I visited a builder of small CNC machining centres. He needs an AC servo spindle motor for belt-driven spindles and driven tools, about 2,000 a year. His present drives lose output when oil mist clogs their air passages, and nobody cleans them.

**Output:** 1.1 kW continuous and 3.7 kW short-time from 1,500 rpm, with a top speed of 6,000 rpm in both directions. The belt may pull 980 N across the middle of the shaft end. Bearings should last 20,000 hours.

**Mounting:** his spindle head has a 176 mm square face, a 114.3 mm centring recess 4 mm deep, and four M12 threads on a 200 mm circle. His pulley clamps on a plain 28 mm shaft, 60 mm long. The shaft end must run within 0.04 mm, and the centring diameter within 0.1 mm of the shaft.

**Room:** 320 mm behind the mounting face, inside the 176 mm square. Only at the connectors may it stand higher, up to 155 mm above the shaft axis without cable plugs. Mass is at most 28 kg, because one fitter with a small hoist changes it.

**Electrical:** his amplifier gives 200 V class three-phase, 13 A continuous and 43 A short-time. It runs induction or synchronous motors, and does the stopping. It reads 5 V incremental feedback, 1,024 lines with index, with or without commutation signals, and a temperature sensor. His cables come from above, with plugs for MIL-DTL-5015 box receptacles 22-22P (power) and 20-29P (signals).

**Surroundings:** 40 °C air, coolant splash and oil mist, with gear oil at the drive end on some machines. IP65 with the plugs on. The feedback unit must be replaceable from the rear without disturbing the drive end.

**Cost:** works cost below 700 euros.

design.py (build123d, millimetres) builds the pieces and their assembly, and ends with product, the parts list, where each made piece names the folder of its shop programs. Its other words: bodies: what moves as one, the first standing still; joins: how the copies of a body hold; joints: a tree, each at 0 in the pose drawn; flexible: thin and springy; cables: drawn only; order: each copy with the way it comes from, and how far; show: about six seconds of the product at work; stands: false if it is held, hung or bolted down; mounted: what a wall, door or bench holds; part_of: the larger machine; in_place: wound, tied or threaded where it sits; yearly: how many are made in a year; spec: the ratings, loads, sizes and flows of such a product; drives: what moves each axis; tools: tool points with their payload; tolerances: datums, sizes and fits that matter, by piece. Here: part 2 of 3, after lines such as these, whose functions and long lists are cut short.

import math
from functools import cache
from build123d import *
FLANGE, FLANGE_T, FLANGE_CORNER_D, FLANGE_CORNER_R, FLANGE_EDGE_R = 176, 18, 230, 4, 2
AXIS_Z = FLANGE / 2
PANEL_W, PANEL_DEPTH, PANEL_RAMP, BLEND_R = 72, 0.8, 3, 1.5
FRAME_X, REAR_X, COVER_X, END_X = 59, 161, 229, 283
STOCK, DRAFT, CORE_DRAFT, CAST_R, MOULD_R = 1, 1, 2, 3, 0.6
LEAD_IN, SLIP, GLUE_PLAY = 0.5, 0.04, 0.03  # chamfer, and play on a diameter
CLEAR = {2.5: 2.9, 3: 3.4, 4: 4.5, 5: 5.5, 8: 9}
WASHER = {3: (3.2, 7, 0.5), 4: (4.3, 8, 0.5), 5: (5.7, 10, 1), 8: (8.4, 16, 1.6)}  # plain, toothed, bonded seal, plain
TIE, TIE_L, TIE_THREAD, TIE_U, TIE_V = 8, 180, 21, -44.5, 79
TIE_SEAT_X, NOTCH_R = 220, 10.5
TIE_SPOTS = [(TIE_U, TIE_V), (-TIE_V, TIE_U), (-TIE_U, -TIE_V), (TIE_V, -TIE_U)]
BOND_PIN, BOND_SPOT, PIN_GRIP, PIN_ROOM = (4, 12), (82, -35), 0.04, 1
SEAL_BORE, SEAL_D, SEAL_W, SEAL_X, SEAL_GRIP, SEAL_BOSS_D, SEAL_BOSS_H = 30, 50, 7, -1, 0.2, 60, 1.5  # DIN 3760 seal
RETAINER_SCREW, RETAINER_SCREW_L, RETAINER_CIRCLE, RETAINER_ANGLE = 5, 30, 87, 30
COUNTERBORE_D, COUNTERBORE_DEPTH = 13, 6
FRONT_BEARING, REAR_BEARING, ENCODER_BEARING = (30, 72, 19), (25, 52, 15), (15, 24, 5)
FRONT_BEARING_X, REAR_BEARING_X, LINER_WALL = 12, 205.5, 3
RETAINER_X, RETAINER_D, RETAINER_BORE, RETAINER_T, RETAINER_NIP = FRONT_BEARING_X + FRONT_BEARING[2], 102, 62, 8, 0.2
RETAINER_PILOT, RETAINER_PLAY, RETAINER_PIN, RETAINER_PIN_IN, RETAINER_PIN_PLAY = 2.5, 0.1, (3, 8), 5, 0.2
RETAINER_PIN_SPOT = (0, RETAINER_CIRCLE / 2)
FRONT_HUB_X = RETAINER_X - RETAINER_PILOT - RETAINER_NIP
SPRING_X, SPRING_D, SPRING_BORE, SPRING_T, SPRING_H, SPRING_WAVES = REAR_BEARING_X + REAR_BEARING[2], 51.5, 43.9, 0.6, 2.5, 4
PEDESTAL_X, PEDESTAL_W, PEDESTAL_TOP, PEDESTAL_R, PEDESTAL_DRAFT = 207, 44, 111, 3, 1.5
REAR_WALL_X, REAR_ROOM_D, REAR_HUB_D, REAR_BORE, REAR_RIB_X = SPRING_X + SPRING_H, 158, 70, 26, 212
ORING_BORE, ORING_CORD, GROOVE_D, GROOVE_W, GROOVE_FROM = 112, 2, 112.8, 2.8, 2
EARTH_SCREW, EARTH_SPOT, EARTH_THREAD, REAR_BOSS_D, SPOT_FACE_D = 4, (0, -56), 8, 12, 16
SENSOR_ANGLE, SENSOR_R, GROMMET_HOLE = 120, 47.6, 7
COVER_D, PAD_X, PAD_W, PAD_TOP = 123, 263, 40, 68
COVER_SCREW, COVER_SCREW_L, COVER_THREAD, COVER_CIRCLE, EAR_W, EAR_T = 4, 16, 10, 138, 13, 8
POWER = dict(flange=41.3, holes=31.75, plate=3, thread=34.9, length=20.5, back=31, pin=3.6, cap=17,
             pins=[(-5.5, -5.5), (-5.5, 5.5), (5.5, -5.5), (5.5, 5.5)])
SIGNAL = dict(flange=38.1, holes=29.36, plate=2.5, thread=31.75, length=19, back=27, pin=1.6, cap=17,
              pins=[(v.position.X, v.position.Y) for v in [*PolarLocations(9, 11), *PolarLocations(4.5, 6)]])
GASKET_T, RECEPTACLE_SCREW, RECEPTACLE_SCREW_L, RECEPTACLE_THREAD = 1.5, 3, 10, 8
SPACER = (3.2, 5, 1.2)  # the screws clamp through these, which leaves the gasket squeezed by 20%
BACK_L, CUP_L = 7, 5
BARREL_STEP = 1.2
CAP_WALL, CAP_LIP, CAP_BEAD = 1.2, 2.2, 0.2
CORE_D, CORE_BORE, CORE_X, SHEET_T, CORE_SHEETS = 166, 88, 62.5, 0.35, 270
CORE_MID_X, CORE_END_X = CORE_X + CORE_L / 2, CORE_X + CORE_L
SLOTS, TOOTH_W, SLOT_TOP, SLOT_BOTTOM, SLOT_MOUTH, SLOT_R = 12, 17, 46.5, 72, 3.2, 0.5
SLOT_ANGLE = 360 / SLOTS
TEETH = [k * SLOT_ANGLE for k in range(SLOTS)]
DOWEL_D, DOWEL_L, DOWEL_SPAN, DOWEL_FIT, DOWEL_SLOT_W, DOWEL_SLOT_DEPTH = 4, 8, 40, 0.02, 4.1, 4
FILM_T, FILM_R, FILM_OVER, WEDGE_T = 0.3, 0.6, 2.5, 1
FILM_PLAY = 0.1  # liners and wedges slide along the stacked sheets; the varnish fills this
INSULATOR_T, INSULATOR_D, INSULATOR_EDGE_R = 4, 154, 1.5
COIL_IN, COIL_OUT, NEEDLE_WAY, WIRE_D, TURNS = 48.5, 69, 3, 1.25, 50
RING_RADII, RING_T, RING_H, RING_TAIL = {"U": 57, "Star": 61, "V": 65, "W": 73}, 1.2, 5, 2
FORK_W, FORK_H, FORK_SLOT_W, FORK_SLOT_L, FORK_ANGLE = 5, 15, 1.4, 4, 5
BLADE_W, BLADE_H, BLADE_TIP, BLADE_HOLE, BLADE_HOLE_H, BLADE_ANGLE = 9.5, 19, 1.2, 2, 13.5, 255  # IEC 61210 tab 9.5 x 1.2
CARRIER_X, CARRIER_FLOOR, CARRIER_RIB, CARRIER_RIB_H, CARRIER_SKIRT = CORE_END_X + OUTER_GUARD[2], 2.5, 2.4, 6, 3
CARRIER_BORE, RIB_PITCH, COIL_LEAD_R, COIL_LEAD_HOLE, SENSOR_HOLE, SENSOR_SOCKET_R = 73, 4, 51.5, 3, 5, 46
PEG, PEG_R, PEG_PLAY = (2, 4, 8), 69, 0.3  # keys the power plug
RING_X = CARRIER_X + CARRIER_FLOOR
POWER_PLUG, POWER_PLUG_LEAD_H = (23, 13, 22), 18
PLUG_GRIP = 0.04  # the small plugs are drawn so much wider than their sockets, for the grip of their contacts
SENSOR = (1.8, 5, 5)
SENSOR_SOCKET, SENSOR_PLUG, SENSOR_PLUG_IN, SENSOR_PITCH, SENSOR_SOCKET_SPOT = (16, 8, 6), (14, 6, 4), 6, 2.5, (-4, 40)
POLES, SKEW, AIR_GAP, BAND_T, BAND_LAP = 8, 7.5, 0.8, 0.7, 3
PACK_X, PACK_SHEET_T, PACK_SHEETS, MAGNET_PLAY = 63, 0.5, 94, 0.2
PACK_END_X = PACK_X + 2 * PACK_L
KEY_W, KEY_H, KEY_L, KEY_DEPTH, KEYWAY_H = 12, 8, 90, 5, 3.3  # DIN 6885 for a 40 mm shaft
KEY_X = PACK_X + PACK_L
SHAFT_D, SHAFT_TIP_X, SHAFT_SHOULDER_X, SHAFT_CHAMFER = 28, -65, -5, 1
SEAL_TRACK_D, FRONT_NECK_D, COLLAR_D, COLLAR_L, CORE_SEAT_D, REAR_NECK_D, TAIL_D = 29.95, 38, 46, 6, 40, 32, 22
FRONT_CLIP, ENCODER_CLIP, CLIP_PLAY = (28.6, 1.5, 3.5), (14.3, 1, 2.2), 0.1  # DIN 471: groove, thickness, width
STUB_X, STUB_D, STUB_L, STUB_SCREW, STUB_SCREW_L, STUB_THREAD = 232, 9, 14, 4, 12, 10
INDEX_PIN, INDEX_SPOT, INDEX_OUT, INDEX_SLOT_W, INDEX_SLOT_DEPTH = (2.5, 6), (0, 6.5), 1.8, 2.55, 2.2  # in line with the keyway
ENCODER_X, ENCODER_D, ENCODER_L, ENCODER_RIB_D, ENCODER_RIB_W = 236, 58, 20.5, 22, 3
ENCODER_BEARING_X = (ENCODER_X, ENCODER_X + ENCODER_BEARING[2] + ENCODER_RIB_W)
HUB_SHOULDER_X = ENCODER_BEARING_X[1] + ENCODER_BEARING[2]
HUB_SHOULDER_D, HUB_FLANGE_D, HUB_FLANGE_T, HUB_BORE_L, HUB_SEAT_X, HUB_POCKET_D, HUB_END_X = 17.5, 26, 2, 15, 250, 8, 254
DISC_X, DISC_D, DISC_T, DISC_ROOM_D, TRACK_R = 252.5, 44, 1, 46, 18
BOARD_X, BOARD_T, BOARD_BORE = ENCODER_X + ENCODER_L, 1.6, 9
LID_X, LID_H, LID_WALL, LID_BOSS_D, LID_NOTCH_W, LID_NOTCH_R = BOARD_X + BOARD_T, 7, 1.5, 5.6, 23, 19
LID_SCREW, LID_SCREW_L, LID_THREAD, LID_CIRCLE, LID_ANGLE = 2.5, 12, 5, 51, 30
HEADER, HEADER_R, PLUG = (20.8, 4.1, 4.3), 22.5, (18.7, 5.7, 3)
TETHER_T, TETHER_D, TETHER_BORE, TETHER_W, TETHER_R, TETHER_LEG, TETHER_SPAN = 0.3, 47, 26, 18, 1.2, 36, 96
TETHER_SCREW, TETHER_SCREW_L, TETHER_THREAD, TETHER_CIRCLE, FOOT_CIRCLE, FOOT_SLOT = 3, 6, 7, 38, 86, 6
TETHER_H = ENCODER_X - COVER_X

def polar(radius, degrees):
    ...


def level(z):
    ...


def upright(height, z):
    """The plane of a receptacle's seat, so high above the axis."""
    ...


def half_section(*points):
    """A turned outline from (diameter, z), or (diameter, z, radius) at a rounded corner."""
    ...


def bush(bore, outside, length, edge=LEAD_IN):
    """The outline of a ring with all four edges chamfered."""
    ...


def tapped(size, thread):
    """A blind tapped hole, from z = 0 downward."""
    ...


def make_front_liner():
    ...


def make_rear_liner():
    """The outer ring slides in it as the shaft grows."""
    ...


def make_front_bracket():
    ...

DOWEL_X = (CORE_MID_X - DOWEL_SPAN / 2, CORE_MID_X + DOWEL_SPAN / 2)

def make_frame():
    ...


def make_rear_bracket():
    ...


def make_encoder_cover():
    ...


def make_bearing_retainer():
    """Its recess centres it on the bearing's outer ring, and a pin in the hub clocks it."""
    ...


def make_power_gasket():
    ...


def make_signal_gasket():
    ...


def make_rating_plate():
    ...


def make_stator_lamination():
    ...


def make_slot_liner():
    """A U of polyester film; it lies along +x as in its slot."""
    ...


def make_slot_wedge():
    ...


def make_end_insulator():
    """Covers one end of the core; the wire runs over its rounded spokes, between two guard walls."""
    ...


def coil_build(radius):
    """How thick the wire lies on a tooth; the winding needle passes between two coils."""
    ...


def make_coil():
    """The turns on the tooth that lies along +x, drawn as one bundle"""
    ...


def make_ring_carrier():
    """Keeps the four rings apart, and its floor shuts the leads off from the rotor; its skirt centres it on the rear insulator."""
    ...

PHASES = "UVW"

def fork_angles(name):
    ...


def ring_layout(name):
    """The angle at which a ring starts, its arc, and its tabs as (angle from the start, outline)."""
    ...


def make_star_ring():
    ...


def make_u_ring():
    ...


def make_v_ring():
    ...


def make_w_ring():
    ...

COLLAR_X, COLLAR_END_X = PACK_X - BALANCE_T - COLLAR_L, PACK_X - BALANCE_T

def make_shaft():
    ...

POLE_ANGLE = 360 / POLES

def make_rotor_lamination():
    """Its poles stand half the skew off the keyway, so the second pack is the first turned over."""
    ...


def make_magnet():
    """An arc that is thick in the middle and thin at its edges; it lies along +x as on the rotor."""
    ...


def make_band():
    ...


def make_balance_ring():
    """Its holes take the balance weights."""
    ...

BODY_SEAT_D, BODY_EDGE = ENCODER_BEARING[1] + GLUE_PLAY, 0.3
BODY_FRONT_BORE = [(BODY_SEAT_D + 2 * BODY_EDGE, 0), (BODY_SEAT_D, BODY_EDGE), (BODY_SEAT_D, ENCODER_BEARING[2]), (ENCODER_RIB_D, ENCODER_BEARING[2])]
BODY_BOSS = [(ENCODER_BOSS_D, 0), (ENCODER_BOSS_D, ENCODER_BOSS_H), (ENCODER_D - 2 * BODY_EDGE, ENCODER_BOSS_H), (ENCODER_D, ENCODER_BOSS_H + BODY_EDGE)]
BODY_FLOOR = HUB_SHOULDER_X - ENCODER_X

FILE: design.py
BODY_REAR_BORE = [(DISC_ROOM_D, ENCODER_L), (DISC_ROOM_D, BODY_FLOOR), (BODY_SEAT_D + 2 * BODY_EDGE, BODY_FLOOR), (BODY_SEAT_D, BODY_FLOOR - BODY_EDGE),
                  (BODY_SEAT_D, BODY_FLOOR - ENCODER_BEARING[2]), (ENCODER_RIB_D, BODY_FLOOR - ENCODER_BEARING[2])]


def make_encoder_body():
    """The spring plate lies on its boss only, which leaves the plate's arms free to bend."""
    with BuildPart() as body:
        revolve(half_section(*BODY_FRONT_BORE[::-1], *BODY_BOSS, (ENCODER_D, ENCODER_L - BODY_EDGE),
                             (ENCODER_D - 2 * BODY_EDGE, ENCODER_L), *BODY_REAR_BORE), Axis.Z)
        with Locations(level(ENCODER_L)), PolarLocations(LID_CIRCLE / 2, 3, LID_ANGLE):
            add(tapped(LID_SCREW, LID_THREAD), mode=Mode.SUBTRACT)
        with Locations(Rot(180, 0, 0)), PolarLocations(TETHER_CIRCLE / 2, 2, 90):
            add(tapped(TETHER_SCREW, TETHER_THREAD), mode=Mode.SUBTRACT)
    return body.part


HUB_D, HUB_L = ENCODER_BEARING[0] - GLUE_PLAY, HUB_END_X - STUB_X
HUB_FRONT = [(HUB_D - 2 * BODY_EDGE, 0), (HUB_D, BODY_EDGE), (HUB_D, HUB_SHOULDER_X - STUB_X), (HUB_SHOULDER_D, HUB_SHOULDER_X - STUB_X),
             (HUB_SHOULDER_D, DISC_X - HUB_FLANGE_T - STUB_X), (HUB_FLANGE_D, DISC_X - HUB_FLANGE_T - STUB_X), (HUB_FLANGE_D, DISC_X - STUB_X)]
HUB_REAR = [(HUB_D - SLIP - 2 * BODY_EDGE, HUB_L), (HUB_D - SLIP, HUB_L - BODY_EDGE), (HUB_D - SLIP, DISC_X - STUB_X)]
HUB_BORE = [(STUB_D + 2 * BODY_EDGE, 0), (STUB_D, BODY_EDGE), (STUB_D, HUB_BORE_L)]
HUB_GROOVE = (ENCODER_CLIP[0], ENCODER_X - STUB_X - ENCODER_CLIP[1] - CLIP_PLAY, ENCODER_X - STUB_X)


def make_encoder_shaft():
    """Hollow; the slot in its nose takes the motor shaft's index pin, and one central screw clamps it."""
    seat, hole = HUB_SEAT_X - STUB_X, CLEAR[STUB_SCREW]
    d, start, end = HUB_GROOVE
    with BuildPart() as hub:
        revolve(half_section(*HUB_FRONT, *HUB_REAR[::-1], (HUB_POCKET_D, HUB_L), (HUB_POCKET_D, seat), (hole, seat), (hole, HUB_BORE_L),
                             *HUB_BORE[::-1]), Axis.Z)
        revolve(half_section((d, start), (HUB_FLANGE_D, start), (HUB_FLANGE_D, end), (d, end)), Axis.Z, mode=Mode.SUBTRACT)
        Box(INDEX_SLOT_W, HUB_D, INDEX_SLOT_DEPTH, align=(Align.CENTER, Align.MIN, Align.MIN), mode=Mode.SUBTRACT)
    return hub.part


def make_encoder_board():
    with BuildPart() as board:
        with BuildSketch():
            Circle(ENCODER_D / 2)
            Circle(BOARD_BORE / 2, mode=Mode.SUBTRACT)
            with PolarLocations(LID_CIRCLE / 2, 3, LID_ANGLE):
                Circle(CLEAR[LID_SCREW] / 2, mode=Mode.SUBTRACT)
        extrude(amount=BOARD_T)
    return board.part


def cap_body(inset):
    """A drum with a bay for header and plug; with an inset, the room inside it."""
    with BuildPart() as body:
        with BuildSketch():
            Circle(ENCODER_D / 2 - inset)
        extrude(amount=LID_H - inset, taper=DRAFT)
        with BuildSketch():
            with Locations((0, LID_NOTCH_R - inset)):
                RectangleRounded(LID_NOTCH_W + 2 * inset, ENCODER_D / 2, 1 + inset, align=(Align.CENTER, Align.MIN))
        extrude(amount=LID_H, taper=-DRAFT, mode=Mode.SUBTRACT)
        fillet(body.edges(Select.NEW).filter_by(lambda e: 1 < e.center().Z < LID_H - inset - 1), 1 + LID_WALL - inset)
    return body.part


def make_encoder_cap():
    """Its rim, bosses and central tube stand on the board; the bay is open above, so that a finger reaches the plug's latch."""
    roof = LID_H - LID_WALL
    with BuildPart() as cap:
        add(cap_body(0))
        add(cap_body(LID_WALL), mode=Mode.SUBTRACT)
        with BuildSketch():
            Circle(BOARD_BORE / 2 + LID_WALL)
        extrude(amount=roof, taper=-DRAFT)
        with BuildSketch(level(roof)):
            with PolarLocations(LID_CIRCLE / 2, 3, LID_ANGLE):
                Circle(LID_BOSS_D / 2)
        extrude(amount=-roof, taper=DRAFT)
        fillet(cap.edges().filter_by_position(Axis.Z, roof - 0.1, roof + 0.1), MOULD_R)
        with BuildSketch():
            Circle(BOARD_BORE / 2)
            with PolarLocations(LID_CIRCLE / 2, 3, LID_ANGLE):
                Circle(CLEAR[LID_SCREW] / 2)
        extrude(amount=LID_H, taper=DRAFT / 2, mode=Mode.SUBTRACT)
    return cap.part


def make_spring_plate():
    """Holds the encoder against turning and yields to the shaft's runout; z = 0 is the underside of its feet."""
    t, high, leg, tip = TETHER_T, TETHER_H, TETHER_LEG, TETHER_SPAN / 2
    with BuildPart() as plate:
        with BuildSketch(Plane.XZ) as strip:
            Polygon((0, high - t), (leg, high - t), (leg, 0), (tip, 0), (tip, t), (leg + t, t), (leg + t, high), (0, high), align=None)
            for x, z, radius in ((leg, high - t, TETHER_R), (leg + t, high, TETHER_R + t), (leg, 0, TETHER_R + t), (leg + t, t, TETHER_R)):
                fillet(strip.vertices().sort_by_distance((x, z, 0))[0], radius)
            mirror(about=Plane.YZ)
        extrude(amount=TETHER_W / 2, both=True)
        with BuildSketch(level(high - t)):
            Circle(TETHER_D / 2)
        extrude(amount=t)
        with BuildSketch():
            Circle(TETHER_BORE / 2)
            with PolarLocations(TETHER_CIRCLE / 2, 2, 90):
                Circle(CLEAR[TETHER_SCREW] / 2)
            with PolarLocations(FOOT_CIRCLE / 2, 2):
                SlotCenterToCenter(FOOT_SLOT, CLEAR[TETHER_SCREW], rotation=90)
        extrude(amount=high, mode=Mode.SUBTRACT)
    return plate.part


# Bought parts

SOCKET_HEAD = {3: (5.5, 2.5), 4: (7, 3), 5: (8.5, 4), 8: (13, 6)}  # ISO 4762: head, key
PAN_HEAD = {2.5: (5, 2.1), 3: (5.6, 2.4), 4: (8, 3.1)}  # ISO 7045: head, height


def socket_screw(size, length):
    head, key = SOCKET_HEAD[size]
    edge = size / 10
    with BuildPart() as screw:
        revolve(half_section((0, -length), (size - 2 * edge, -length), (size, edge - length), (size, 0), (head, 0), (head, size - edge),
                             (head - 2 * edge, size), (0, size)), Axis.Z)
        with BuildSketch(level(size)):
            RegularPolygon(key / 2, 6, major_radius=False)
        extrude(amount=-size / 2, mode=Mode.SUBTRACT)
    return screw.part


def pan_screw(size, length):
    head, height = PAN_HEAD[size]
    edge = size / 10
    with BuildPart() as screw:
        revolve(half_section((0, -length), (size - 2 * edge, -length), (size, edge - length), (size, 0), (head, 0), (head, height, height / 2),
                             (0, height)), Axis.Z)
        with BuildSketch(level(height)):
            Rectangle(size, size / 4)
            Rectangle(size / 4, size)
        extrude(amount=-height / 2, mode=Mode.SUBTRACT)
    return screw.part


def flat_ring(bore, outside, thickness):
    with BuildPart() as washer:
        Cylinder(outside / 2, thickness, align=(Align.CENTER, Align.CENTER, Align.MIN))
        Hole(bore / 2)
    return washer.part


def inner_ring(bore, outside, width):
    with BuildPart() as race:
        revolve(bush(bore, bore + 0.32 * (outside - bore), width, min(width / 20, LEAD_IN)), Axis.Z)
        with Locations((0, 0, width / 2)):
            Torus((bore + outside) / 4, 0.14 * (outside - bore) + 0.02, mode=Mode.SUBTRACT)
    return race.part


def outer_ring(bore, outside, width):
    """With balls, cage and shields."""
    inside, land, edge = bore + 0.32 * (outside - bore) + 0.1, outside - 0.3 * (outside - bore), 0.3
    with BuildPart() as race:
        revolve(half_section((inside, edge), (land, edge), (land, 0), (outside - 2 * edge, 0), (outside, edge), (outside, width - edge),
                             (outside - 2 * edge, width), (land, width), (land, width - edge), (inside, width - edge)), Axis.Z)
        with Locations((0, 0, width / 2)):
            Torus((bore + outside) / 4, 0.14 * (outside - bore))
    return race.part


def circlip(groove, thickness, width):
    with BuildPart() as clip:
        with BuildSketch():
            Circle(groove / 2 + width)
            with PolarLocations(groove / 2 + width * 0.8, 2, 77, 52):
                Circle(width * 0.65)
                Circle(width * 0.25, mode=Mode.SUBTRACT)
            Circle(groove / 2, mode=Mode.SUBTRACT)
            Rectangle(width / 2, groove, align=(Align.CENTER, Align.MIN), mode=Mode.SUBTRACT)
        extrude(amount=thickness)
    return clip.part


def make_oil_seal():
    """Its open side and garter spring face the machine's oil; lip and rim are drawn into what they press on."""
    lip, rim = SEAL_BORE - 0.4, SEAL_D + SEAL_GRIP
    with BuildPart() as seal:
        revolve(half_section((SEAL_D - 4, 0), (rim, 0), (rim, SEAL_W - LEAD_IN), (SEAL_D - 2 * LEAD_IN, SEAL_W), (SEAL_BORE + 1, SEAL_W),
                             (SEAL_BORE + 2, SEAL_W - 2), (lip, 2.2), (lip, 1.6), (SEAL_BORE + 2, 0.5), (SEAL_BORE + 5, 0.5),
                             (SEAL_BORE + 5, SEAL_W - 2), (SEAL_D - 4, SEAL_W - 2)), Axis.Z)
        with Locations((0, 0, 2)):
            Torus(SEAL_BORE / 2 + 3, 0.9)
    return seal.part


def make_wave_spring():
    """It is 3.6 high when free and gives 130 N as fitted; its crests are drawn only 0.2 into what they press on"""
    rise, count = (SPRING_H - SPRING_T) / 2 + 0.2, 12 * SPRING_WAVES
    rims = [Spline([(*polar(d / 2, 360 * k / count), (SPRING_H - SPRING_T) / 2 + rise * math.cos(2 * math.pi * SPRING_WAVES * k / count))
                    for k in range(count)], periodic=True).edge() for d in (SPRING_BORE, SPRING_D)]
    with BuildPart() as spring:
        add(Solid.extrude(Face.make_surface_from_curves(*rims), (0, 0, SPRING_T)))
    return spring.part


def make_key():
    with BuildPart() as key:
        with BuildSketch():
            SlotOverall(KEY_L, KEY_W)
        extrude(amount=KEY_H)
        chamfer(key.edges().filter_by(Plane.XY), 0.4)
    return key.part


def dowel_pin(d, length):
    with BuildPart() as pin:
        Cylinder(d / 2, length, align=(Align.CENTER, Align.CENTER, Align.MIN))
        chamfer(pin.edges().filter_by(GeomType.CIRCLE), d / 10)
    return pin.part


def spring_pin(d, length):
    """Slotted; drawn a little into the hole that closes it."""
    outside, bore, edge = d + PIN_GRIP, 0.75 * d, d / 12
    with BuildPart() as pin:
        revolve(half_section((bore, 0), (outside - edge, 0), (outside, 2 * edge), (outside, length - 2 * edge), (outside - edge, length),
                             (bore, length)), Axis.Z, revolution_arc=345)
    return pin.part


def make_o_ring():
    with BuildPart() as cord:
        Torus((ORING_BORE + ORING_CORD) / 2, ORING_CORD / 2)
    return cord.part


def make_grommet():
    wall, lip = COVER_X - REAR_WALL_X, 1.2
    with BuildPart() as grommet:
        revolve(half_section((2.6, -lip), (GROMMET_HOLE + 1.6, -lip), (GROMMET_HOLE + 1.6, 0), (GROMMET_HOLE, 0), (GROMMET_HOLE, wall),
                             (GROMMET_HOLE + 1.6, wall), (GROMMET_HOLE + 1.6, wall + lip), (2.6, wall + lip)), Axis.Z)
    return grommet.part


LUG_T, LUG_D, LUG_L, LUG_BARREL_D, LUG_BARREL_L = 1, 9.5, 15, 5.6, 7


def make_earth_lug():
    with BuildPart() as lug:
        with BuildSketch():
            Circle(LUG_D / 2)
            Rectangle(LUG_BARREL_D - 1, LUG_L, align=(Align.CENTER, Align.MIN))
            Circle(EARTH_SCREW / 2 + 0.15, mode=Mode.SUBTRACT)
        extrude(amount=LUG_T)
        with BuildSketch(upright(LUG_L, LUG_BARREL_D / 2 + 0.1)):
            Circle(LUG_BARREL_D / 2)
        extrude(amount=-LUG_BARREL_L)
    return lug.part


PHASE_MID_R = RING_RADII["V"]


def make_power_plug():
    """Three latching flag contacts in a row along x, and a keyway that lets it on one way only; z = 0 lies on the carrier's ribs."""
    depth = BLADE_H - CARRIER_RIB_H + 1
    with BuildPart() as plug:
        Box(*POWER_PLUG, align=(Align.CENTER, Align.CENTER, Align.MIN))
        chamfer(plug.edges().filter_by(Axis.Z), 1)
        with BuildSketch():
            with Locations((-PHASE_MID_R, 0)):
                for name in PHASES[::-1]:
                    Circle(RING_RADII[name] + RING_T / 2)
                    Circle(RING_RADII[name] - RING_T / 2, mode=Mode.SUBTRACT)
            Rectangle(POWER_PLUG[0], BLADE_W + PEG_PLAY, mode=Mode.INTERSECT)
            with Locations((PEG_R - PHASE_MID_R, 0)):
                Rectangle(PEG[0] + PEG_PLAY, PEG[1] + PEG_PLAY)
        extrude(amount=depth, mode=Mode.SUBTRACT)
    return plug.part


def make_thermistor():
    with BuildPart() as sensor:
        Box(*SENSOR)
        fillet(sensor.edges().filter_by(Axis.X), 1)
    return sensor.part


def make_sensor_socket():
    """Its mouth faces +x."""
    with BuildPart() as socket:
        Box(*SENSOR_SOCKET)
        with Locations((SENSOR_SOCKET[0] / 2 - SENSOR_PLUG_IN, 0, 0)):
            Box(SENSOR_PLUG[0], SENSOR_PLUG[1] - PLUG_GRIP, SENSOR_PLUG[2], align=(Align.MIN, Align.CENTER, Align.CENTER), mode=Mode.SUBTRACT)
    return socket.part


def make_sensor_plug():
    with BuildPart() as plug:
        Box(*SENSOR_PLUG, align=(Align.MIN, Align.CENTER, Align.CENTER))
        with Locations((SENSOR_PLUG[0], 0, SENSOR_PLUG[2] / 2)):
            Box(SENSOR_PLUG_IN, SENSOR_PITCH, 1, align=(Align.MAX, Align.CENTER, Align.MIN))
    return plug.part


def make_encoder_header():
    """JST GH, 14 ways, side entry; its mouth faces +y."""
    with BuildPart() as header:
        Box(*HEADER, align=(Align.CENTER, Align.CENTER, Align.MIN))
        with Locations((0, 1 - HEADER[1] / 2, HEADER[2] / 2)):
            Box(PLUG[0] - PLUG_GRIP, *PLUG[1:], align=(Align.CENTER, Align.MIN, Align.CENTER), mode=Mode.SUBTRACT)
    return header.part


def make_encoder_plug():
    with BuildPart() as plug:
        Box(*PLUG, align=(Align.CENTER, Align.MIN, Align.CENTER))
        with Locations((0, PLUG[1], PLUG[2] / 2)):
            Box(PLUG[0] / 3, 2, 1, align=(Align.CENTER, Align.MAX, Align.MIN))
    return plug.part


def receptacle(size):
    """z = 0 is the underside of its flange; the coupling thread is plain."""
    top, bore, collar = size["plate"] + size["length"], size["thread"] - 5, size["thread"] + 2 * BARREL_STEP
    with BuildPart() as shell:
        with BuildSketch():
            RectangleRounded(size["flange"], size["flange"], PEDESTAL_R + 1)
            with GridLocations(size["holes"], size["holes"], 2, 2):
                Circle(WASHER[RECEPTACLE_SCREW][0] / 2, mode=Mode.SUBTRACT)
        extrude(amount=size["plate"])
        revolve(half_section((0, -BACK_L), (size["back"], -BACK_L), (size["back"], 0), (collar, 0), (collar, size["plate"] + BARREL_STEP),
                             (size["thread"], size["plate"] + BARREL_STEP), (size["thread"], top - 1),
                             (size["thread"] - 2, top), (bore, top), (bore, size["plate"] + 3), (0, size["plate"] + 3)), Axis.Z)
        # Key, pins and solder cups
        with BuildSketch():
            with Locations((bore / 2, 0)):
                Rectangle(2.4, 2.4)
            with Locations(size["pins"]):
                Circle(size["pin"] / 2)
        extrude(amount=top - 3)
        with BuildSketch(level(-BACK_L)):
            with Locations(size["pins"]):
                Circle(size["pin"] * 0.8)
        extrude(amount=-CUP_L)
    return shell.part


def shipping_cap(size):
    """z = 0 lies on the receptacle's rim; a bead in its mouth grips the coupling thread."""
    bore, outside = size["thread"], size["thread"] + 2 * CAP_WALL
    rim = CAP_WALL - size["cap"]
    with BuildPart() as cap:
        revolve(half_section((0, 0), (bore, 0), (bore, rim + 3), (bore - 2 * CAP_BEAD, rim + 2), (bore + 0.6, rim), (outside, rim),
                             (outside + 0.6, 0, 1), (outside + 2 * CAP_LIP, 0), (outside + 2 * CAP_LIP, CAP_WALL, 0.5), (0, CAP_WALL)), Axis.Z)
    return cap.part


# Places

def at(x, angle=0):
    """On the shaft's axis at station x, turned by angle."""
    return Pos(x, 0, AXIS_Z) * Plane.YZ.location * Rot(0, 0, angle)


def spot(x, radius, angle):
    y, z = polar(radius, angle)
    return [x, y, AXIS_Z + z]


FLIP = Rot(0, 180, 0)
SLOT_ANGLES = [angle + SLOT_ANGLE / 2 for angle in TEETH]
POWER_SEAT = Pos(PEDESTAL_X, 0, AXIS_Z + PEDESTAL_TOP + SPACER[2])
SIGNAL_SEAT = Pos(PAD_X, 0, AXIS_Z + PAD_TOP + SPACER[2])
RETAINER_PLACES = list(PolarLocations(RETAINER_CIRCLE / 2, 3, RETAINER_ANGLE))
FOOT_PLACES = list(PolarLocations(FOOT_CIRCLE / 2, 2))
PLUG_R = HEADER_R - HEADER[1] / 2 + 1
EARTH_PLACE = at(REAR_RIB_X) * Pos(*EARTH_SPOT) * Rot(0, 0, -90) * FLIP
# One thermistor socket lies behind the rear wall, the other stands on the ring carrier
SOCKET_PLACES = [at(COVER_X + SENSOR_SOCKET[2] / 2) * Pos(*SENSOR_SOCKET_SPOT),
                 at(RING_X + SENSOR_SOCKET[0] / 2, SENSOR_ANGLE) * Pos(SENSOR_SOCKET_R, 0) * Rot(0, -90, 0)]
SENSOR_PLUG_PLACES = [place * Pos(SENSOR_SOCKET[0] / 2 - SENSOR_PLUG_IN, 0) for place in SOCKET_PLACES]
POWER_PLUG_PLACE = at(RING_X + CARRIER_RIB_H, BLADE_ANGLE) * Pos(PHASE_MID_R, 0)

if __name__ == "__main__":
    stator_sheet, rotor_sheet, magnet, coil = make_stator_lamination(), make_rotor_lamination(), make_magnet(), make_coil()
    film, wedge, insulator, balance_ring = make_slot_liner(), make_slot_wedge(), make_end_insulator(), make_balance_ring()
    tie_bolt, retainer_screw = socket_screw(TIE, TIE_L), socket_screw(RETAINER_SCREW, RETAINER_SCREW_L)
    cover_screw, receptacle_screw = socket_screw(COVER_SCREW, COVER_SCREW_L), socket_screw(RECEPTACLE_SCREW, RECEPTACLE_SCREW_L)
    tether_screw, lid_screw = pan_screw(TETHER_SCREW, TETHER_SCREW_L), pan_screw(LID_SCREW, LID_SCREW_L)
    washers = {size: flat_ring(*WASHER[size]) for size in WASHER}
    small_inner, small_outer = inner_ring(*ENCODER_BEARING), outer_ring(*ENCODER_BEARING)
    dowel, bond_pin, spacer = dowel_pin(DOWEL_D, DOWEL_L), spring_pin(*BOND_PIN), flat_ring(*SPACER)
    sensor_socket, sensor_plug = make_sensor_socket(), make_sensor_plug()
    receptacle_holes = [(seat * corner, size["plate"]) for seat, size in ((POWER_SEAT, POWER), (SIGNAL_SEAT, SIGNAL))
                        for corner in GridLocations(size["holes"], size["holes"], 2, 2)]
    assembly = Compound(children=[
        at(0) * make_front_bracket(),  # Front bracket-1
        at(FRAME_X) * make_frame(),  # Frame-1
        at(REAR_X) * make_rear_bracket(),  # Rear bracket-1
        at(COVER_X) * make_encoder_cover(),  # Encoder cover-1
        *[at(TIE_SEAT_X) * Pos(u, v) * washers[TIE] for u, v in TIE_SPOTS],  # Tie washer
        *[at(TIE_SEAT_X + WASHER[TIE][2]) * Pos(u, v) * tie_bolt for u, v in TIE_SPOTS],  # Tie bolt
        *[at(COVER_X + EAR_T) * place * cover_screw for place in PolarLocations(COVER_CIRCLE / 2, 4, 45)],  # Cover screw
        at(COVER_X + GROOVE_FROM + GROOVE_W / 2) * make_o_ring(),  # Cover O-ring-1
        Location((CORE_MID_X, FLANGE / 2 - PANEL_DEPTH, AXIS_Z), (-90, 0, 0)) * make_rating_plate(),  # Rating plate-1
        *[Location((x, FLANGE / 2 - PANEL_DEPTH - 0.1, AXIS_Z), (90, 0, 0)) * dowel for x in DOWEL_X],  # Core dowel
        *[at(x - BOND_PIN[1] / 2) * Pos(*BOND_SPOT) * bond_pin for x in (FRAME_X, REAR_X)],  # Bonding pin
        at(SEAL_X) * make_oil_seal(),  # Oil seal-1
        at(FRONT_BEARING_X) * make_front_liner(),  # Front liner-1
        at(FRONT_BEARING_X) * inner_ring(*FRONT_BEARING),  # Front bearing inner-1
        at(FRONT_BEARING_X) * outer_ring(*FRONT_BEARING),  # Front bearing outer-1
        at(FRONT_BEARING_X - FRONT_CLIP[1]) * circlip(*FRONT_CLIP),  # Front circlip-1
        at(RETAINER_X - RETAINER_PILOT) * make_bearing_retainer(),  # Bearing retainer-1
        at(FRONT_HUB_X - RETAINER_PIN_IN) * Pos(*RETAINER_PIN_SPOT) * spring_pin(*RETAINER_PIN),  # Retainer pin-1
        *[at(COUNTERBORE_DEPTH) * place * FLIP * washers[RETAINER_SCREW] for place in RETAINER_PLACES],  # Retainer washer
        *[at(COUNTERBORE_DEPTH - WASHER[RETAINER_SCREW][2]) * place * FLIP * retainer_screw for place in RETAINER_PLACES],  # Retainer screw
        at(REAR_WALL_X) * FLIP * make_rear_liner(),  # Rear liner-1
        at(REAR_BEARING_X) * inner_ring(*REAR_BEARING),  # Rear bearing inner-1
        at(REAR_BEARING_X) * outer_ring(*REAR_BEARING),  # Rear bearing outer-1
        at(SPRING_X) * make_wave_spring(),  # Wave spring-1
        *[at(CORE_X + k * SHEET_T) * stator_sheet for k in range(CORE_SHEETS)],  # Stator lamination
        at(CORE_X) * FLIP * insulator,  # End insulator-1
        at(CORE_END_X) * insulator,  # End insulator-2
        *[at(CORE_X - FILM_OVER, angle) * film for angle in SLOT_ANGLES],  # Slot liner
        *[at(CORE_MID_X, angle) * Location((SLOT_TOP + FILM_PLAY, 0, 0), (0, 90, 0)) * wedge for angle in SLOT_ANGLES],  # Slot wedge
        *[at(CORE_MID_X, angle) * coil for angle in TEETH],  # Coil
        at(CORE_END_X + INSULATOR_T + SENSOR[2] / 2, SENSOR_ANGLE) * Pos(COIL_IN - SENSOR[0] / 2, 0) * make_thermistor(),  # Thermistor-1
        at(CARRIER_X) * make_ring_carrier(),  # Ring carrier-1
        at(RING_X, ring_layout("Star")[0]) * make_star_ring(),  # Star ring-1
        at(RING_X, ring_layout("U")[0]) * make_u_ring(),  # U ring-1
        at(RING_X, ring_layout("V")[0]) * make_v_ring(),  # V ring-1
        at(RING_X, ring_layout("W")[0]) * make_w_ring(),  # W ring-1
        POWER_PLUG_PLACE * make_power_plug(),  # Power plug-1
        at(0) * make_shaft(),  # Shaft-1
        at(STUB_X + INDEX_OUT - INDEX_PIN[1]) * Pos(*INDEX_SPOT) * dowel_pin(*INDEX_PIN),  # Index pin-1
        Pos(KEY_X, 0, AXIS_Z + CORE_SEAT_D / 2 - KEY_DEPTH) * make_key(),  # Rotor key-1
        *[at(PACK_X + k * PACK_SHEET_T) * rotor_sheet for k in range(PACK_SHEETS)],  # Rotor lamination
        *[at(KEY_X + (k + 1) * PACK_SHEET_T) * FLIP * rotor_sheet for k in range(PACK_SHEETS)],  # Rotor lamination
        *[at(PACK_X + MAGNET_PLAY / 2, k * POLE_ANGLE + SKEW / 2) * magnet for k in range(POLES)],  # Magnet
        *[at(KEY_X + MAGNET_PLAY / 2, k * POLE_ANGLE - SKEW / 2) * magnet for k in range(POLES)],  # Magnet
        at(PACK_X - BAND_LAP) * make_band(),  # Magnet band-1
        at(COLLAR_END_X) * balance_ring,  # Balance ring-1
        at(PACK_END_X) * balance_ring,  # Balance ring-2
        EARTH_PLACE * make_earth_lug(),  # Earth lug-1
        EARTH_PLACE * Pos(0, 0, LUG_T) * washers[EARTH_SCREW],  # Earth washer-1
        EARTH_PLACE * Pos(0, 0, LUG_T + WASHER[EARTH_SCREW][2]) * pan_screw(EARTH_SCREW, EARTH_THREAD),  # Earth screw-1
        *[place * sensor_socket for place in SOCKET_PLACES],  # Thermistor socket
        *[place * sensor_plug for place in SENSOR_PLUG_PLACES],  # Thermistor plug
        at(REAR_WALL_X, SENSOR_ANGLE) * Pos(SENSOR_R, 0) * make_grommet(),  # Grommet-1
        at(ENCODER_X) * make_encoder_body(),  # Encoder body-1
        *[at(x) * small_inner for x in ENCODER_BEARING_X],  # Encoder bearing inner
        *[at(x) * small_outer for x in ENCODER_BEARING_X],  # Encoder bearing outer
        at(STUB_X) * make_encoder_shaft(),  # Encoder shaft-1
        at(ENCODER_X - ENCODER_CLIP[1]) * circlip(*ENCODER_CLIP),  # Encoder circlip-1
        at(DISC_X) * flat_ring(ENCODER_BEARING[0], DISC_D, DISC_T),  # Code disc-1
        at(HUB_SEAT_X) * socket_screw(STUB_SCREW, STUB_SCREW_L),  # Encoder screw-1
        at(BOARD_X) * make_encoder_board(),  # Encoder board-1
        at(LID_X) * Pos(0, HEADER_R) * make_encoder_header(),  # Encoder header-1
        at(LID_X + HEADER[2] / 2) * Pos(0, PLUG_R) * make_encoder_plug(),  # Encoder plug-1
        at(LID_X) * make_encoder_cap(),  # Encoder cap-1
        *[at(LID_X + LID_H) * place * lid_screw for place in PolarLocations(LID_CIRCLE / 2, 3, LID_ANGLE)],  # Cap screw
        at(COVER_X) * make_spring_plate(),  # Spring plate-1
        *[at(ENCODER_X - TETHER_T) * place * FLIP * tether_screw for place in PolarLocations(TETHER_CIRCLE / 2, 2, 90)],  # Plate screw
        *[at(COVER_X + TETHER_T) * place * washers[TETHER_SCREW] for place in FOOT_PLACES],  # Foot washer
        *[at(COVER_X + TETHER_T + WASHER[TETHER_SCREW][2]) * place * tether_screw for place in FOOT_PLACES],  # Plate screw

        POWER_SEAT * Pos(0, 0, -SPACER[2]) * make_power_gasket(),  # Power gasket-1
        SIGNAL_SEAT * Pos(0, 0, -SPACER[2]) * make_signal_gasket(),  # Signal gasket-1
        POWER_SEAT * receptacle(POWER),  # Power receptacle-1
        SIGNAL_SEAT * receptacle(SIGNAL),  # Signal receptacle-1
        *[place * Pos(0, 0, -SPACER[2]) * spacer for place, _ in receptacle_holes],  # Gasket spacer
        *[place * Pos(0, 0, plate) * receptacle_screw for place, plate in receptacle_holes],  # Receptacle screw
        POWER_SEAT * Pos(0, 0, POWER["plate"] + POWER["length"]) * shipping_cap(POWER),  # Power cap-1
        SIGNAL_SEAT * Pos(0, 0, SIGNAL["plate"] + SIGNAL["length"]) * shipping_cap(SIGNAL),  # Signal cap-1
    ])


def copies(piece, count, first=1):
    return [f"{piece}-{k}" for k in range(first, first + count)]


def chain(names, kind):
    return [[a, b, kind] for a, b in zip(names, names[1:])]


def made(name, material, finish, **more):
    return {name: {"folder": name.lower().replace(" ", "_"), "material": material, "finish": finish, **more}}


def limits(nominal, band, drawn, z):
    """The band of a round face, counted from its size as drawn."""
    return {"at": [-drawn / 2, 0, z], "size": [round(nominal + limit - drawn, 3) for limit in band]}


FRONT, BACK, FAR, UP, DOWN = [-1, 0, 0], [1, 0, 0], [0, 1, 0], [0, 0, 1], [0, 0, -1]


def put(names, way, travel):
    return {"put": [names] if isinstance(names, str) else names, "from": way, "travel": travel}


def stack(names):
    return [{"put": names[:1]}, *[put(name, BACK, 1) for name in names[1:]]]


def magnet_row(magnets, skew):
    return [put(name, [0, *polar(1, k * POLE_ANGLE + skew)], 10) for k, name in enumerate(magnets)]


def cable(d, finish, *points):
    return {"d": d, "finish": finish, "through": [["frame", place, way] for place, way in points]}


LEAD_D, LEAD_BEND_R, HARNESS_D, HARNESS_BEND_R, SENSOR_LEAD_D, SENSOR_BEND_R, COIL_BEND_R = 4.4, 16, 4.5, 14, 1.2, 10, 4
REAR_LOOP_X, EARTH_LOOP_R, SENSOR_LOOP_X, SENSOR_LOOP_R, LINK_LOOP_X, LINK_BEND_R = 209.5, 55, 250, 42, (205, 209), 5
PHASE_LOOP_X = PEDESTAL_X + POWER["pins"][0][0]


def coil_lead(ring_name, angle):
    """From a coil's rear end up through the carrier's floor, then outward above the ribs, into its fork."""
    x, outward = RING_X + FORK_H - FORK_SLOT_L + WIRE_D / 2, [0, *polar(1, angle)]
    return cable(WIRE_D, "copper", (spot(CORE_END_X + INSULATOR_T + coil_build(COIL_LEAD_R), COIL_LEAD_R, angle), BACK),
                 (spot(x - COIL_BEND_R, COIL_LEAD_R, angle), BACK), (spot(x, COIL_LEAD_R + COIL_BEND_R, angle), outward),
                 (spot(x, RING_RADII[ring_name] + RING_T / 2, angle), outward))


def along(way, angle):
    return [0, *polar(way, angle + 90)]


def service_loop(x, radius, start, way, seat, size, pin, bend=LEAD_BEND_R):
    """Slack for unplugging: round the axis from the angle start, then up to a receptacle's solder cup."""
    cup = (seat * Pos(*size["pins"][pin], -BACK_L - CUP_L)).position
    leave = math.degrees(math.acos((cup.Y + way * bend) / (radius + bend)))
    sweep = way * (leave - start) % 360
    steps = math.ceil(sweep / 30)
    angles = [start + way * sweep * k / steps for k in range(steps + 1)]
    top = spot(x, radius + bend, leave)[2]
    rise = [([cup.X, cup.Y, top], UP)] if cup.Z > top + 1 else []
    return [*[(spot(x, radius, angle), along(way, angle)) for angle in angles], *rise, (list(cup), UP)]


def phase_lead(ring_name, x, pin, finish):
    """From the power plug nearly half round the hub's sleeve, then up through the pedestal."""
    radius = RING_RADII[ring_name]
    mouth = (POWER_PLUG_PLACE * Pos(radius - PHASE_MID_R, -POWER_PLUG[1] / 2, POWER_PLUG_LEAD_H)).position
    return cable(LEAD_D, finish, (list(mouth), along(-1, BLADE_ANGLE)), *service_loop(x, radius, BLADE_ANGLE - 40, -1, POWER_SEAT, POWER, pin))


def earth_lead():
    barrel = (EARTH_PLACE * Pos(0, LUG_L, LUG_BARREL_D / 2)).position
    return cable(LEAD_D, "green rubber", (list(barrel), FAR), *service_loop(REAR_LOOP_X, EARTH_LOOP_R, -45, 1, POWER_SEAT, POWER, 3))


def harness():
    """Once round the encoder."""
    x, top = LID_X + HEADER[2] / 2, PLUG_R + PLUG[1]
    radius, angle = math.hypot(top, HARNESS_BEND_R) + HARNESS_BEND_R, math.degrees(math.atan2(top, -HARNESS_BEND_R))
    return cable(HARNESS_D, "grey rubber", (spot(x, top, 90), UP), *service_loop(x, radius, angle, 1, SIGNAL_SEAT, SIGNAL, 13, HARNESS_BEND_R))


def sensor_leads(side, pin):
    """One pole of the thermistor: to its socket on the carrier; from that plug once round the hub's sleeve and through the grommet
    to the socket behind the wall; from that plug once round the encoder."""
    angle, row = SENSOR_ANGLE - 0.75 * side, side * SENSOR_PITCH / 2
    outer_socket, inner_socket = ((place * Pos(-SENSOR_SOCKET[0] / 2, way * row)).position for place, way in zip(SOCKET_PLACES, (1, -1)))
    outer_plug, inner_plug = ((place * Pos(SENSOR_PLUG[0], way * row)).position for place, way in zip(SENSOR_PLUG_PLACES, (1, -1)))
    (first, last), bend = LINK_LOOP_X, 2 * math.degrees(LINK_BEND_R / SENSOR_SOCKET_R)
    turn = [(first + (last - first) * k / 12, angle - bend - (360 - 2 * bend) * k / 12) for k in range(13)]
    return [cable(SENSOR_LEAD_D, "yellow rubber", (spot(CORE_END_X + INSULATOR_T + SENSOR[2], SENSOR_R, angle), BACK), (list(inner_socket), BACK)),
            cable(SENSOR_LEAD_D, "yellow rubber", (list(inner_plug), BACK), *[(spot(x, SENSOR_SOCKET_R + row, a), along(-1, a)) for x, a in turn],
                  (spot(last + 2 * LINK_BEND_R, SENSOR_R, angle), BACK), (spot(COVER_X + 0.5, SENSOR_R, angle), BACK),
                  (list(outer_socket + (2.5, -7, 0)), FAR), (list(outer_socket), FAR)),
            cable(SENSOR_LEAD_D, "yellow rubber", (list(outer_plug), FAR),
                  *service_loop(SENSOR_LOOP_X, SENSOR_LOOP_R + row, 25, -1, SIGNAL_SEAT, SIGNAL, pin, SENSOR_BEND_R))]


PAINT = "#80868a paint"
STATOR_SHEETS, PACK_1, PACK_2 = copies("Stator lamination", CORE_SHEETS), copies("Rotor lamination", PACK_SHEETS), copies("Rotor lamination", PACK_SHEETS, PACK_SHEETS + 1)
ROW_1, ROW_2 = copies("Magnet", POLES), copies("Magnet", POLES, POLES + 1)
COILS, FILMS, WEDGES = copies("Coil", SLOTS), copies("Slot liner", SLOTS), copies("Slot wedge", SLOTS)
RINGS = [f"{name} ring-1" for name in RING_RADII]
FRONT_BALL_BEARING = "deep-groove ball bearing 6306 ZZ, 30 x 72 x 19"

product = {
    "name": "AC servo spindle motor, 1.1 to 3.7 kW",
    "yearly": 2000,
    "pieces": {
        # The motor is painted once it is closed, with flange face, pilot and shaft left bare; each shell lists that paint
        **made("Front bracket", "aluminium A356", PAINT, inside="aluminium"),
        **made("Frame", "aluminium 6063-T6", PAINT),
        **made("Rear bracket", "aluminium A356", PAINT),
        **made("Encoder cover", "aluminium A356", PAINT),
        **made("Front liner", "steel C45", "steel"),
        **made("Rear liner", "steel C45", "steel"),
        **made("Bearing retainer", "mild steel S235", "zinc steel"),
        **made("Power gasket", "rubber NBR", "black rubber"),
        **made("Signal gasket", "rubber NBR", "black rubber"),
        **made("Rating plate", "aluminium 1050-H14", "aluminium"),
        **made("Stator lamination", "electrical steel M270-35A", "steel"),
        **made("End insulator", "PBT-GF30 V0", "white plastic"),
        **made("Slot liner", "PET", "#e8dfc0 plastic", flexible=True),
        **made("Slot wedge", "PET", "#d9c98f plastic"),
        **made("Ring carrier", "PBT-GF30 V0", "white plastic"),
        **made("Star ring", "copper", "tin"),
        **made("U ring", "copper", "tin"),
        **made("V ring", "copper", "tin"),
        **made("W ring", "copper", "tin"),
        **made("Shaft", "steel C45", "steel"),
        **made("Rotor lamination", "electrical steel M400-50A", "steel"),
        **made("Balance ring", "brass C360", "brass"),
        **made("Encoder body", "aluminium 6061-T6", "aluminium"),
        **made("Encoder shaft", "stainless steel 303", "stainless steel"),
        **made("Encoder board", "FR4", "green plastic"),
        **made("Encoder cap", "PBT-GF30 V0", "black plastic"),
        **made("Spring plate", "stainless spring steel 301", "stainless steel"),
        "Coil": {"bought": f"enamelled copper winding wire {WIRE_D} mm, class 200, {TURNS} turns", "material": "copper", "finish": "copper", "grams": 138},
        "Magnet": {"bought": "sintered NdFeB arc magnet N30UH, 27 x 46.8 x 5, nickel plated", "finish": "nickel", "grams": 39},
        "Magnet band": {"bought": "glass fibre banding tape with epoxy, class H", "finish": "#c9c08a plastic", "grams": 36},
        "Thermistor": {"bought": "NTC thermistor 50 kOhm, 200 C, insulated", "finish": "blue plastic", "grams": 0.1},
        "Front bearing inner": {"bought": FRONT_BALL_BEARING, "finish": "steel", "grams": 100},
        "Front bearing outer": {"bought": FRONT_BALL_BEARING, "finish": "steel", "grams": 250},
        # These are shielded too (6205 ZZ, 6802 ZZ), and all four have urea grease for 150 C
        "Rear bearing inner": {"bought": "BEARING 6205"},
        "Rear bearing outer": {"bought": "BEARING 6205"},
        "Encoder bearing inner": {"bought": "BEARING 6802"},
        "Encoder bearing outer": {"bought": "BEARING 6802"},
        "Front circlip": {"bought": "circlip DIN 471 30 x 1.5", "material": "spring steel", "finish": "blackened steel", "flexible": True},
        "Encoder circlip": {"bought": "circlip DIN 471 15 x 1", "material": "spring steel", "finish": "blackened steel", "flexible": True},
        "Wave spring": {"bought": "wave spring 51.5 x 43.9 x 0.6 for bearing 6205, free height 3.6, 120 N/mm", "material": "spring steel", "finish": "blackened steel", "flexible": True},
        "Rotor key": {"bought": "parallel key DIN 6885 A 12 x 8 x 90", "material": "steel C45", "finish": "steel"},
        "Core dowel": {"bought": f"ISO2338 {DOWEL_D}x{DOWEL_L}"},
        "Index pin": {"bought": f"ISO2338 {INDEX_PIN[0]}x{INDEX_PIN[1]}"},
        "Bonding pin": {"bought": f"slotted spring pin ISO 13337 {BOND_PIN[0]} x {BOND_PIN[1]}", "material": "stainless spring steel 301", "finish": "stainless steel"},
        "Retainer pin": {"bought": f"slotted spring pin ISO 13337 {RETAINER_PIN[0]} x {RETAINER_PIN[1]}", "material": "stainless spring steel 301", "finish": "stainless steel"},
        "Oil seal": {"bought": "radial shaft seal DIN 3760 AS 30 x 50 x 7", "material": "rubber FKM", "finish": "black rubber", "grams": 14},
        "Cover O-ring": {"bought": f"ORING {ORING_BORE}x{ORING_CORD}"},
        "Grommet": {"bought": "cable grommet for a 7 mm hole", "material": "rubber NBR", "finish": "black rubber"},
        "Earth lug": {"bought": "crimp ring terminal 6 mm2, M4", "material": "copper", "finish": "tin"},
        "Earth washer": {"bought": "toothed lock washer DIN 6797 A 4.3", "material": "spring steel", "finish": "zinc steel"},
        "Power plug": {"bought": "keyed latching flag plug, 3 ways, for 9.5 x 1.2 tabs at 8 mm pitch, 6 mm2, 50 A 600 V, 150 C", "finish": "black plastic", "grams": 14},
        "Thermistor socket": {"bought": "in-line socket, 2 ways, keyed, 3 A, 125 C", "finish": "black plastic", "grams": 0.7},
        "Thermistor plug": {"bought": "in-line latching plug, 2 ways, keyed, 3 A, 125 C", "finish": "black plastic", "grams": 0.4},
        "Code disc": {"bought": "reflective glass code disc 44 x 15 x 1, 1024 lines with index and 8-pole tracks", "material": "glass", "finish": "chrome", "grams": 3},
        "Encoder header": {"bought": "JST GH header SM14B-GHS-TB, 14 ways, 1 A, 105 C", "finish": "white plastic", "grams": 0.5},
        "Encoder plug": {"bought": "JST GH latching plug GHR-14V-S, 14 ways, 1 A, 105 C", "finish": "white plastic", "grams": 0.4},
        "Power receptacle": {"bought": "box receptacle MS3102A22-22P, 4 pins, 46 A 500 V", "finish": "#686d66 paint", "grams": 55},
        "Signal receptacle": {"bought": "box receptacle MS3102A20-29P, 17 pins, 13 A", "finish": "#5c6160 paint", "grams": 38},
        "Power cap": {"bought": "protective cap for shell 22", "material": "LDPE", "finish": "#e03a2e plastic", "flexible": True},
        "Signal cap": {"bought": "protective cap for shell 20", "material": "LDPE", "finish": "#e03a2e plastic", "flexible": True},
        "Gasket spacer": {"bought": "spacer ring 3.2 x 5 x 1.2", "material": "stainless steel 304", "finish": "stainless steel"},
        # Tie bolts are tightened to 12 N m, retainer screws to 4 N m; all screws but the earth screw are set with thread locker
        "Tie bolt": {"bought": f"ISO4762 M{TIE}x{TIE_L}", "finish": PAINT},
        "Tie washer": {"bought": f"ISO7089 M{TIE}", "finish": PAINT},
        "Retainer screw": {"bought": f"ISO4762 M{RETAINER_SCREW}x{RETAINER_SCREW_L}", "finish": "blackened steel"},
        "Retainer washer": {"bought": "bonded seal M5, 5.7 x 10 x 1, steel ring with nitrile lip", "finish": "blackened steel", "grams": 0.4},
        "Cover screw": {"bought": f"ISO4762 M{COVER_SCREW}x{COVER_SCREW_L}", "finish": PAINT},
        "Receptacle screw": {"bought": f"ISO4762 M{RECEPTACLE_SCREW}x{RECEPTACLE_SCREW_L}", "finish": "blackened steel"},
        "Encoder screw": {"bought": f"ISO4762 M{STUB_SCREW}x{STUB_SCREW_L}"},
        "Earth screw": {"bought": f"ISO7045 M{EARTH_SCREW}x{EARTH_THREAD}"},
        "Plate screw": {"bought": f"ISO7045 M{TETHER_SCREW}x{TETHER_SCREW_L}"},
        "Foot washer": {"bought": f"ISO7089 M{TETHER_SCREW}"},
        "Cap screw": {"bought": f"ISO7045 M{LID_SCREW}x{LID_SCREW_L}"},
    },
    "bodies": {
        "frame": ["Front bracket-1"],
        "rotor": ["Shaft-1", "Rotor key-1", "Index pin-1", *PACK_1, *PACK_2, *ROW_1, *ROW_2, "Magnet band-1", *copies("Balance ring", 2),
                  "Front bearing inner-1", "Rear bearing inner-1", "Front circlip-1", "Encoder shaft-1",
                  *copies("Encoder bearing inner", 2), "Encoder circlip-1", "Code disc-1", "Encoder screw-1"],
    },
    "joins": [
        *chain(STATOR_SHEETS, "weld"),  # six laser seams, in the grooves of the rim
        *[[sheet, "Frame-1", "press"] for sheet in STATOR_SHEETS],  # the frame is shrunk on
        *[[name, "Frame-1", "press"] for name in (*copies("Core dowel", 2), *copies("Bonding pin", 2))],
        ["Bonding pin-1", "Front bracket-1", "press"], ["Bonding pin-2", "Rear bracket-1", "press"],
        ["Retainer pin-1", "Front bracket-1", "press"], ["Index pin-1", "Shaft-1", "press"],
        # The impregnating varnish bonds the wound core
        ["End insulator-1", STATOR_SHEETS[0], "glue"], ["End insulator-2", STATOR_SHEETS[-1], "glue"],
        *[[coil, f"End insulator-{k}", "glue"] for coil in COILS for k in (1, 2)],
        *[[film, coil, "glue"] for film, coil in zip(FILMS, COILS)],
        *[[wedge, film, "glue"] for wedge, film in zip(WEDGES, FILMS)],
        ["Thermistor-1", COILS[TEETH.index(SENSOR_ANGLE)], "glue"], ["Ring carrier-1", "End insulator-2", "glue"],
        *[[name, "Ring carrier-1", "glue"] for name in (*RINGS, "Thermistor socket-2")],
        *chain(PACK_1, "glue"), *chain(PACK_2, "glue"),  # bonding varnish, baked
        *[[sheet, "Shaft-1", "press"] for sheet in PACK_1 + PACK_2],  # the bare packs are shrunk on at 170 C
        *[[name, pack[PACK_SHEETS // 2], "glue"] for row, pack in ((ROW_1, PACK_1), (ROW_2, PACK_2)) for name in row],
        *[[name, "Shaft-1", "press"] for name in (*copies("Balance ring", 2), "Front bearing inner-1", "Rear bearing inner-1")],
        # The band is wound wet over the magnets and ends on the balance rings
        *[["Magnet band-1", name, "glue"] for name in copies("Balance ring", 2)],
        # Each liner is cast in, and bored in the chucking that turns its bracket's spigot
        ["Front bracket-1", "Front liner-1", "overmould"], ["Rear bracket-1", "Rear liner-1", "overmould"],
        ["Oil seal-1", "Front bracket-1", "press"],
        # The encoder's bearings slip in, and are bonded under a light axial preload; all its glue is heat-cured epoxy for 150 C
        *[[name, "Encoder body-1", "glue"] for name in copies("Encoder bearing outer", 2)],
        *[[name, "Encoder shaft-1", "glue"] for name in copies("Encoder bearing inner", 2)],
        # The code disc is bonded with its index in line with the hub's slot
        ["Code disc-1", "Encoder shaft-1", "glue"], ["Encoder header-1", "Encoder board-1", "solder"], ["Thermistor socket-1", "Rear bracket-1", "glue"],
        # All plugs latch, the power plug in the holes of its blades; the catches are not drawn
        ["Encoder plug-1", "Encoder header-1", "press"], *[[f"Thermistor plug-{k}", f"Thermistor socket-{k}", "press"] for k in (1, 2)],
        *[["Power plug-1", f"{name} ring-1", "press"] for name in PHASES],
        ["Power cap-1", "Power receptacle-1", "press"], ["Signal cap-1", "Signal receptacle-1", "press"], ["Rating plate-1", "Frame-1", "glue"],
    ],
    "joints": [{"name": "spindle", "type": "hinge", "on": "frame", "moves": "rotor", "at": [0, 0, AXIS_Z], "axis": BACK}],
    # Warm, 0.56 N m per ampere and 0.77 mH a phase: 1.1 kW at 1500 rpm on 12.6 A, and 3.7 kW for a short time on 43 A.
    # The back-EMF is 203 V at 6000 rpm (216 V cold). From 5600 rpm the amplifier weakens the field to 190 V:
    # 6000 rpm take 4 A idling (8 A cold), 5.5 A at 1.1 kW and 12.5 A at 3.7 kW.
    # The losses peak near 5600 rpm: 140 W in the iron, 70 W in seal, bearings, magnets and copper. With 4.5 W/K through skin and flange
    # the frame runs at 87 C and the winding at 95 C, in air of 40 C.
    # The encoder follows the shaft to 93 C, so it is built for 105 C.
    "drives": [{"joint": "spindle", "by": ["Coil-1", "Magnet-1"], "rated": 7.0, "peak": 23.6, "speed": 36000, "brake": False}],
    "tools": [{"on": "Shaft-1", "at": [(SHAFT_TIP_X + SHAFT_SHOULDER_X) / 2, 0, AXIS_Z], "payload_kg": 100}],
    # Power rail: 200 V three-phase from the spindle amplifier, 13 A continuous and 43 A peak, on pins A to C of the power receptacle (46 A).
    #   Three sleeved 6 mm2 leads of 150 C silicone wire end in the power plug (50 A), on the blades of the U, V and W rings.
    #   Each coil lies between its phase ring and the star ring; its ends are resistance-fused in the forks, 5 mm above the carrier's ribs.
    #   Pin D goes to the earth lug, on a bare spot face of the rear bracket. The bonding pins carry the earth to frame and front bracket,
    #   the shrink fit to the core, and the cover screws to the cover. The breaker and the overcurrent trip are in the cabinet.
    # Encoder rail: 5 V, 0.3 A from the amplifier, on the signal receptacle; a screened 14-core harness of 150 C ETFE wire takes it to the board's header,
    #   and brings A, B, Z, U, V and W back as RS-422 pairs.
    # Thermistor: its two ETFE leads pass a plug on the carrier, the grommet and a second plug to two pins of the signal receptacle; the amplifier trips at 120 C.
    # There is no brake and no fan. The stop button acts in the cabinet: the amplifier slows the rotor, then its contactor opens.
    "cables": [
        *[coil_lead(name, angle) for name in RING_RADII for angle in fork_angles(name)],
        phase_lead("U", REAR_LOOP_X, 2, "red rubber"), phase_lead("V", PHASE_LOOP_X, 1, "white rubber"),
        phase_lead("W", PHASE_LOOP_X, 0, "black rubber"), earth_lead(),
        harness(), *sensor_leads(-1, 5), *sensor_leads(1, 6),
    ],
    "order": [
        {"group": "core", "steps": stack(STATOR_SHEETS)},
        {"group": "pinned frame", "steps": [{"put": ["Frame-1"]}, put(copies("Core dowel", 2), FAR, 12)]},
        {"group": "stator", "steps": [
            {"put": ["@core"]}, put(FILMS, BACK, 105), put("End insulator-1", FRONT, 20), put("End insulator-2", BACK, 20),
            {"put": COILS, "in_place": "wound"}, put(WEDGES, BACK, 115), put("Thermistor-1", BACK, 15), put("Ring carrier-1", BACK, 15),
            put(RINGS, BACK, 15), put("Thermistor socket-2", BACK, 20), put("@pinned frame", FRONT, 120),
            # Once the frame is cold, its joint faces, registers and pin holes are cut, with the coil ends covered
            put("Bonding pin-1", FRONT, 25), put("Bonding pin-2", BACK, 45)]},
        {"group": "front pack", "steps": stack(PACK_1)},
        {"group": "rear pack", "steps": stack(PACK_2)},
        # Packs and rings go on hot and bare. The magnets are bonded to the cold rotor, banded, and magnetised once it is balanced
        {"group": "rotor", "steps": [
            {"put": ["Shaft-1"]}, put("Balance ring-1", BACK, 195), put("Rotor key-1", UP, 30), put("@front pack", BACK, 190),
            put("@rear pack", BACK, 145), put("Balance ring-2", BACK, 95), *magnet_row(ROW_1, SKEW / 2), *magnet_row(ROW_2, -SKEW / 2),
            {"put": ["Magnet band-1"], "in_place": "wound"}, put("Index pin-1", BACK, 20),
            put(["Rear bearing inner-1", "Rear bearing outer-1"], BACK, 45)]},
        # The rear end is wired on the bench; the plugs' contacts are clipped in once their leads have passed pedestal and grommet
        {"group": "rear end", "steps": [
            {"put": ["Rear liner-1"]}, put("Rear bracket-1", BACK, 70), put("Wave spring-1", FRONT, 70), put("Grommet-1", BACK, 20),
            put("Thermistor socket-1", BACK, 20), put("Power gasket-1", UP, 10), put(copies("Gasket spacer", 4), UP, 10),
            put("Power receptacle-1", UP, 20), put(copies("Receptacle screw", 4), UP, 35),
            put("Earth lug-1", FRONT, 60), put("Earth washer-1", FRONT, 60), put("Earth screw-1", FRONT, 70)]},
        {"group": "scanning board", "steps": [{"put": ["Encoder board-1"]}, put("Encoder header-1", BACK, 10)]},
        {"group": "encoder", "steps": [
            {"put": ["Encoder body-1"]}, put(["Encoder bearing inner-1", "Encoder bearing outer-1"], FRONT, 10),
            put(["Encoder bearing inner-2", "Encoder bearing outer-2"], BACK, 20), put("Encoder shaft-1", BACK, 30),
            put("Encoder circlip-1", FRONT, 10), put("Code disc-1", BACK, 10), put("@scanning board", BACK, 10), put("Encoder cap-1", BACK, 10),
            put(copies("Cap screw", 3), BACK, 15), put("Spring plate-1", FRONT, 10), put(copies("Plate screw", 2), FRONT, 15)]},
        {"group": "cover", "steps": [
            {"put": ["Encoder cover-1"]}, put("Signal gasket-1", UP, 10), put(copies("Gasket spacer", 4, 5), UP, 10),
            put("Signal receptacle-1", UP, 20), put(copies("Receptacle screw", 4, 5), UP, 35)]},
        # The front bearing is clamped in the open bracket. The shaft is then drawn into it by its centre thread,
        # against a sleeve that bears on the inner ring through the empty seal seat
        {"put": ["Front liner-1"]}, put("Front bracket-1", FRONT, 55), put("Retainer pin-1", BACK, 45),
        put(["Front bearing inner-1", "Front bearing outer-1"], BACK, 55), put("Bearing retainer-1", BACK, 40),
        put(copies("Retainer washer", 3), FRONT, 15), put(copies("Retainer screw", 3), FRONT, 45),
        put("@rotor", BACK, 130), put("Front circlip-1", FRONT, 80),
        # The magnets pull sideways, so a fixture holds the rotor between its centres until the rear bracket is home; its quill passes
        # through stator and bracket, which ride on guide rods in the tie bolts' holes. Both plugs go in while the bracket stands 70 mm off.
        # A bead of liquid sealant lies on each spigot, and the joint faces stay bare
        put("@stator", BACK, 205), put("Power plug-1", BACK, 20), put("Thermistor plug-2", BACK, 15), put("@rear end", BACK, 95),
        put(copies("Tie washer", 4), BACK, 20), put(copies("Tie bolt", 4), BACK, 200), put("Oil seal-1", FRONT, 75),
        # Key, index pin, dowels and bonding pin bring the encoder within 2 degrees of its zero; the slotted feet trim 4 each way
        put("@encoder", BACK, 25), put("Encoder screw-1", BACK, 30), put(copies("Foot washer", 2), BACK, 40), put(copies("Plate screw", 2, 3), BACK, 45),
        # The O-ring is greased
        put("Cover O-ring-1", BACK, 40), put("Thermistor plug-1", FAR, 10), put("Encoder plug-1", UP, 10),
        put("@cover", BACK, 45), put(copies("Cover screw", 4), BACK, 70),
        put(["Power cap-1", "Signal cap-1"], UP, 25), put("Rating plate-1", FAR, 10),
    ],
    "show": [{"move": {"spindle": 1440}, "seconds": 3}, {"move": {"spindle": 360}, "seconds": 2}, {"move": {"spindle": 450}, "seconds": 1}],
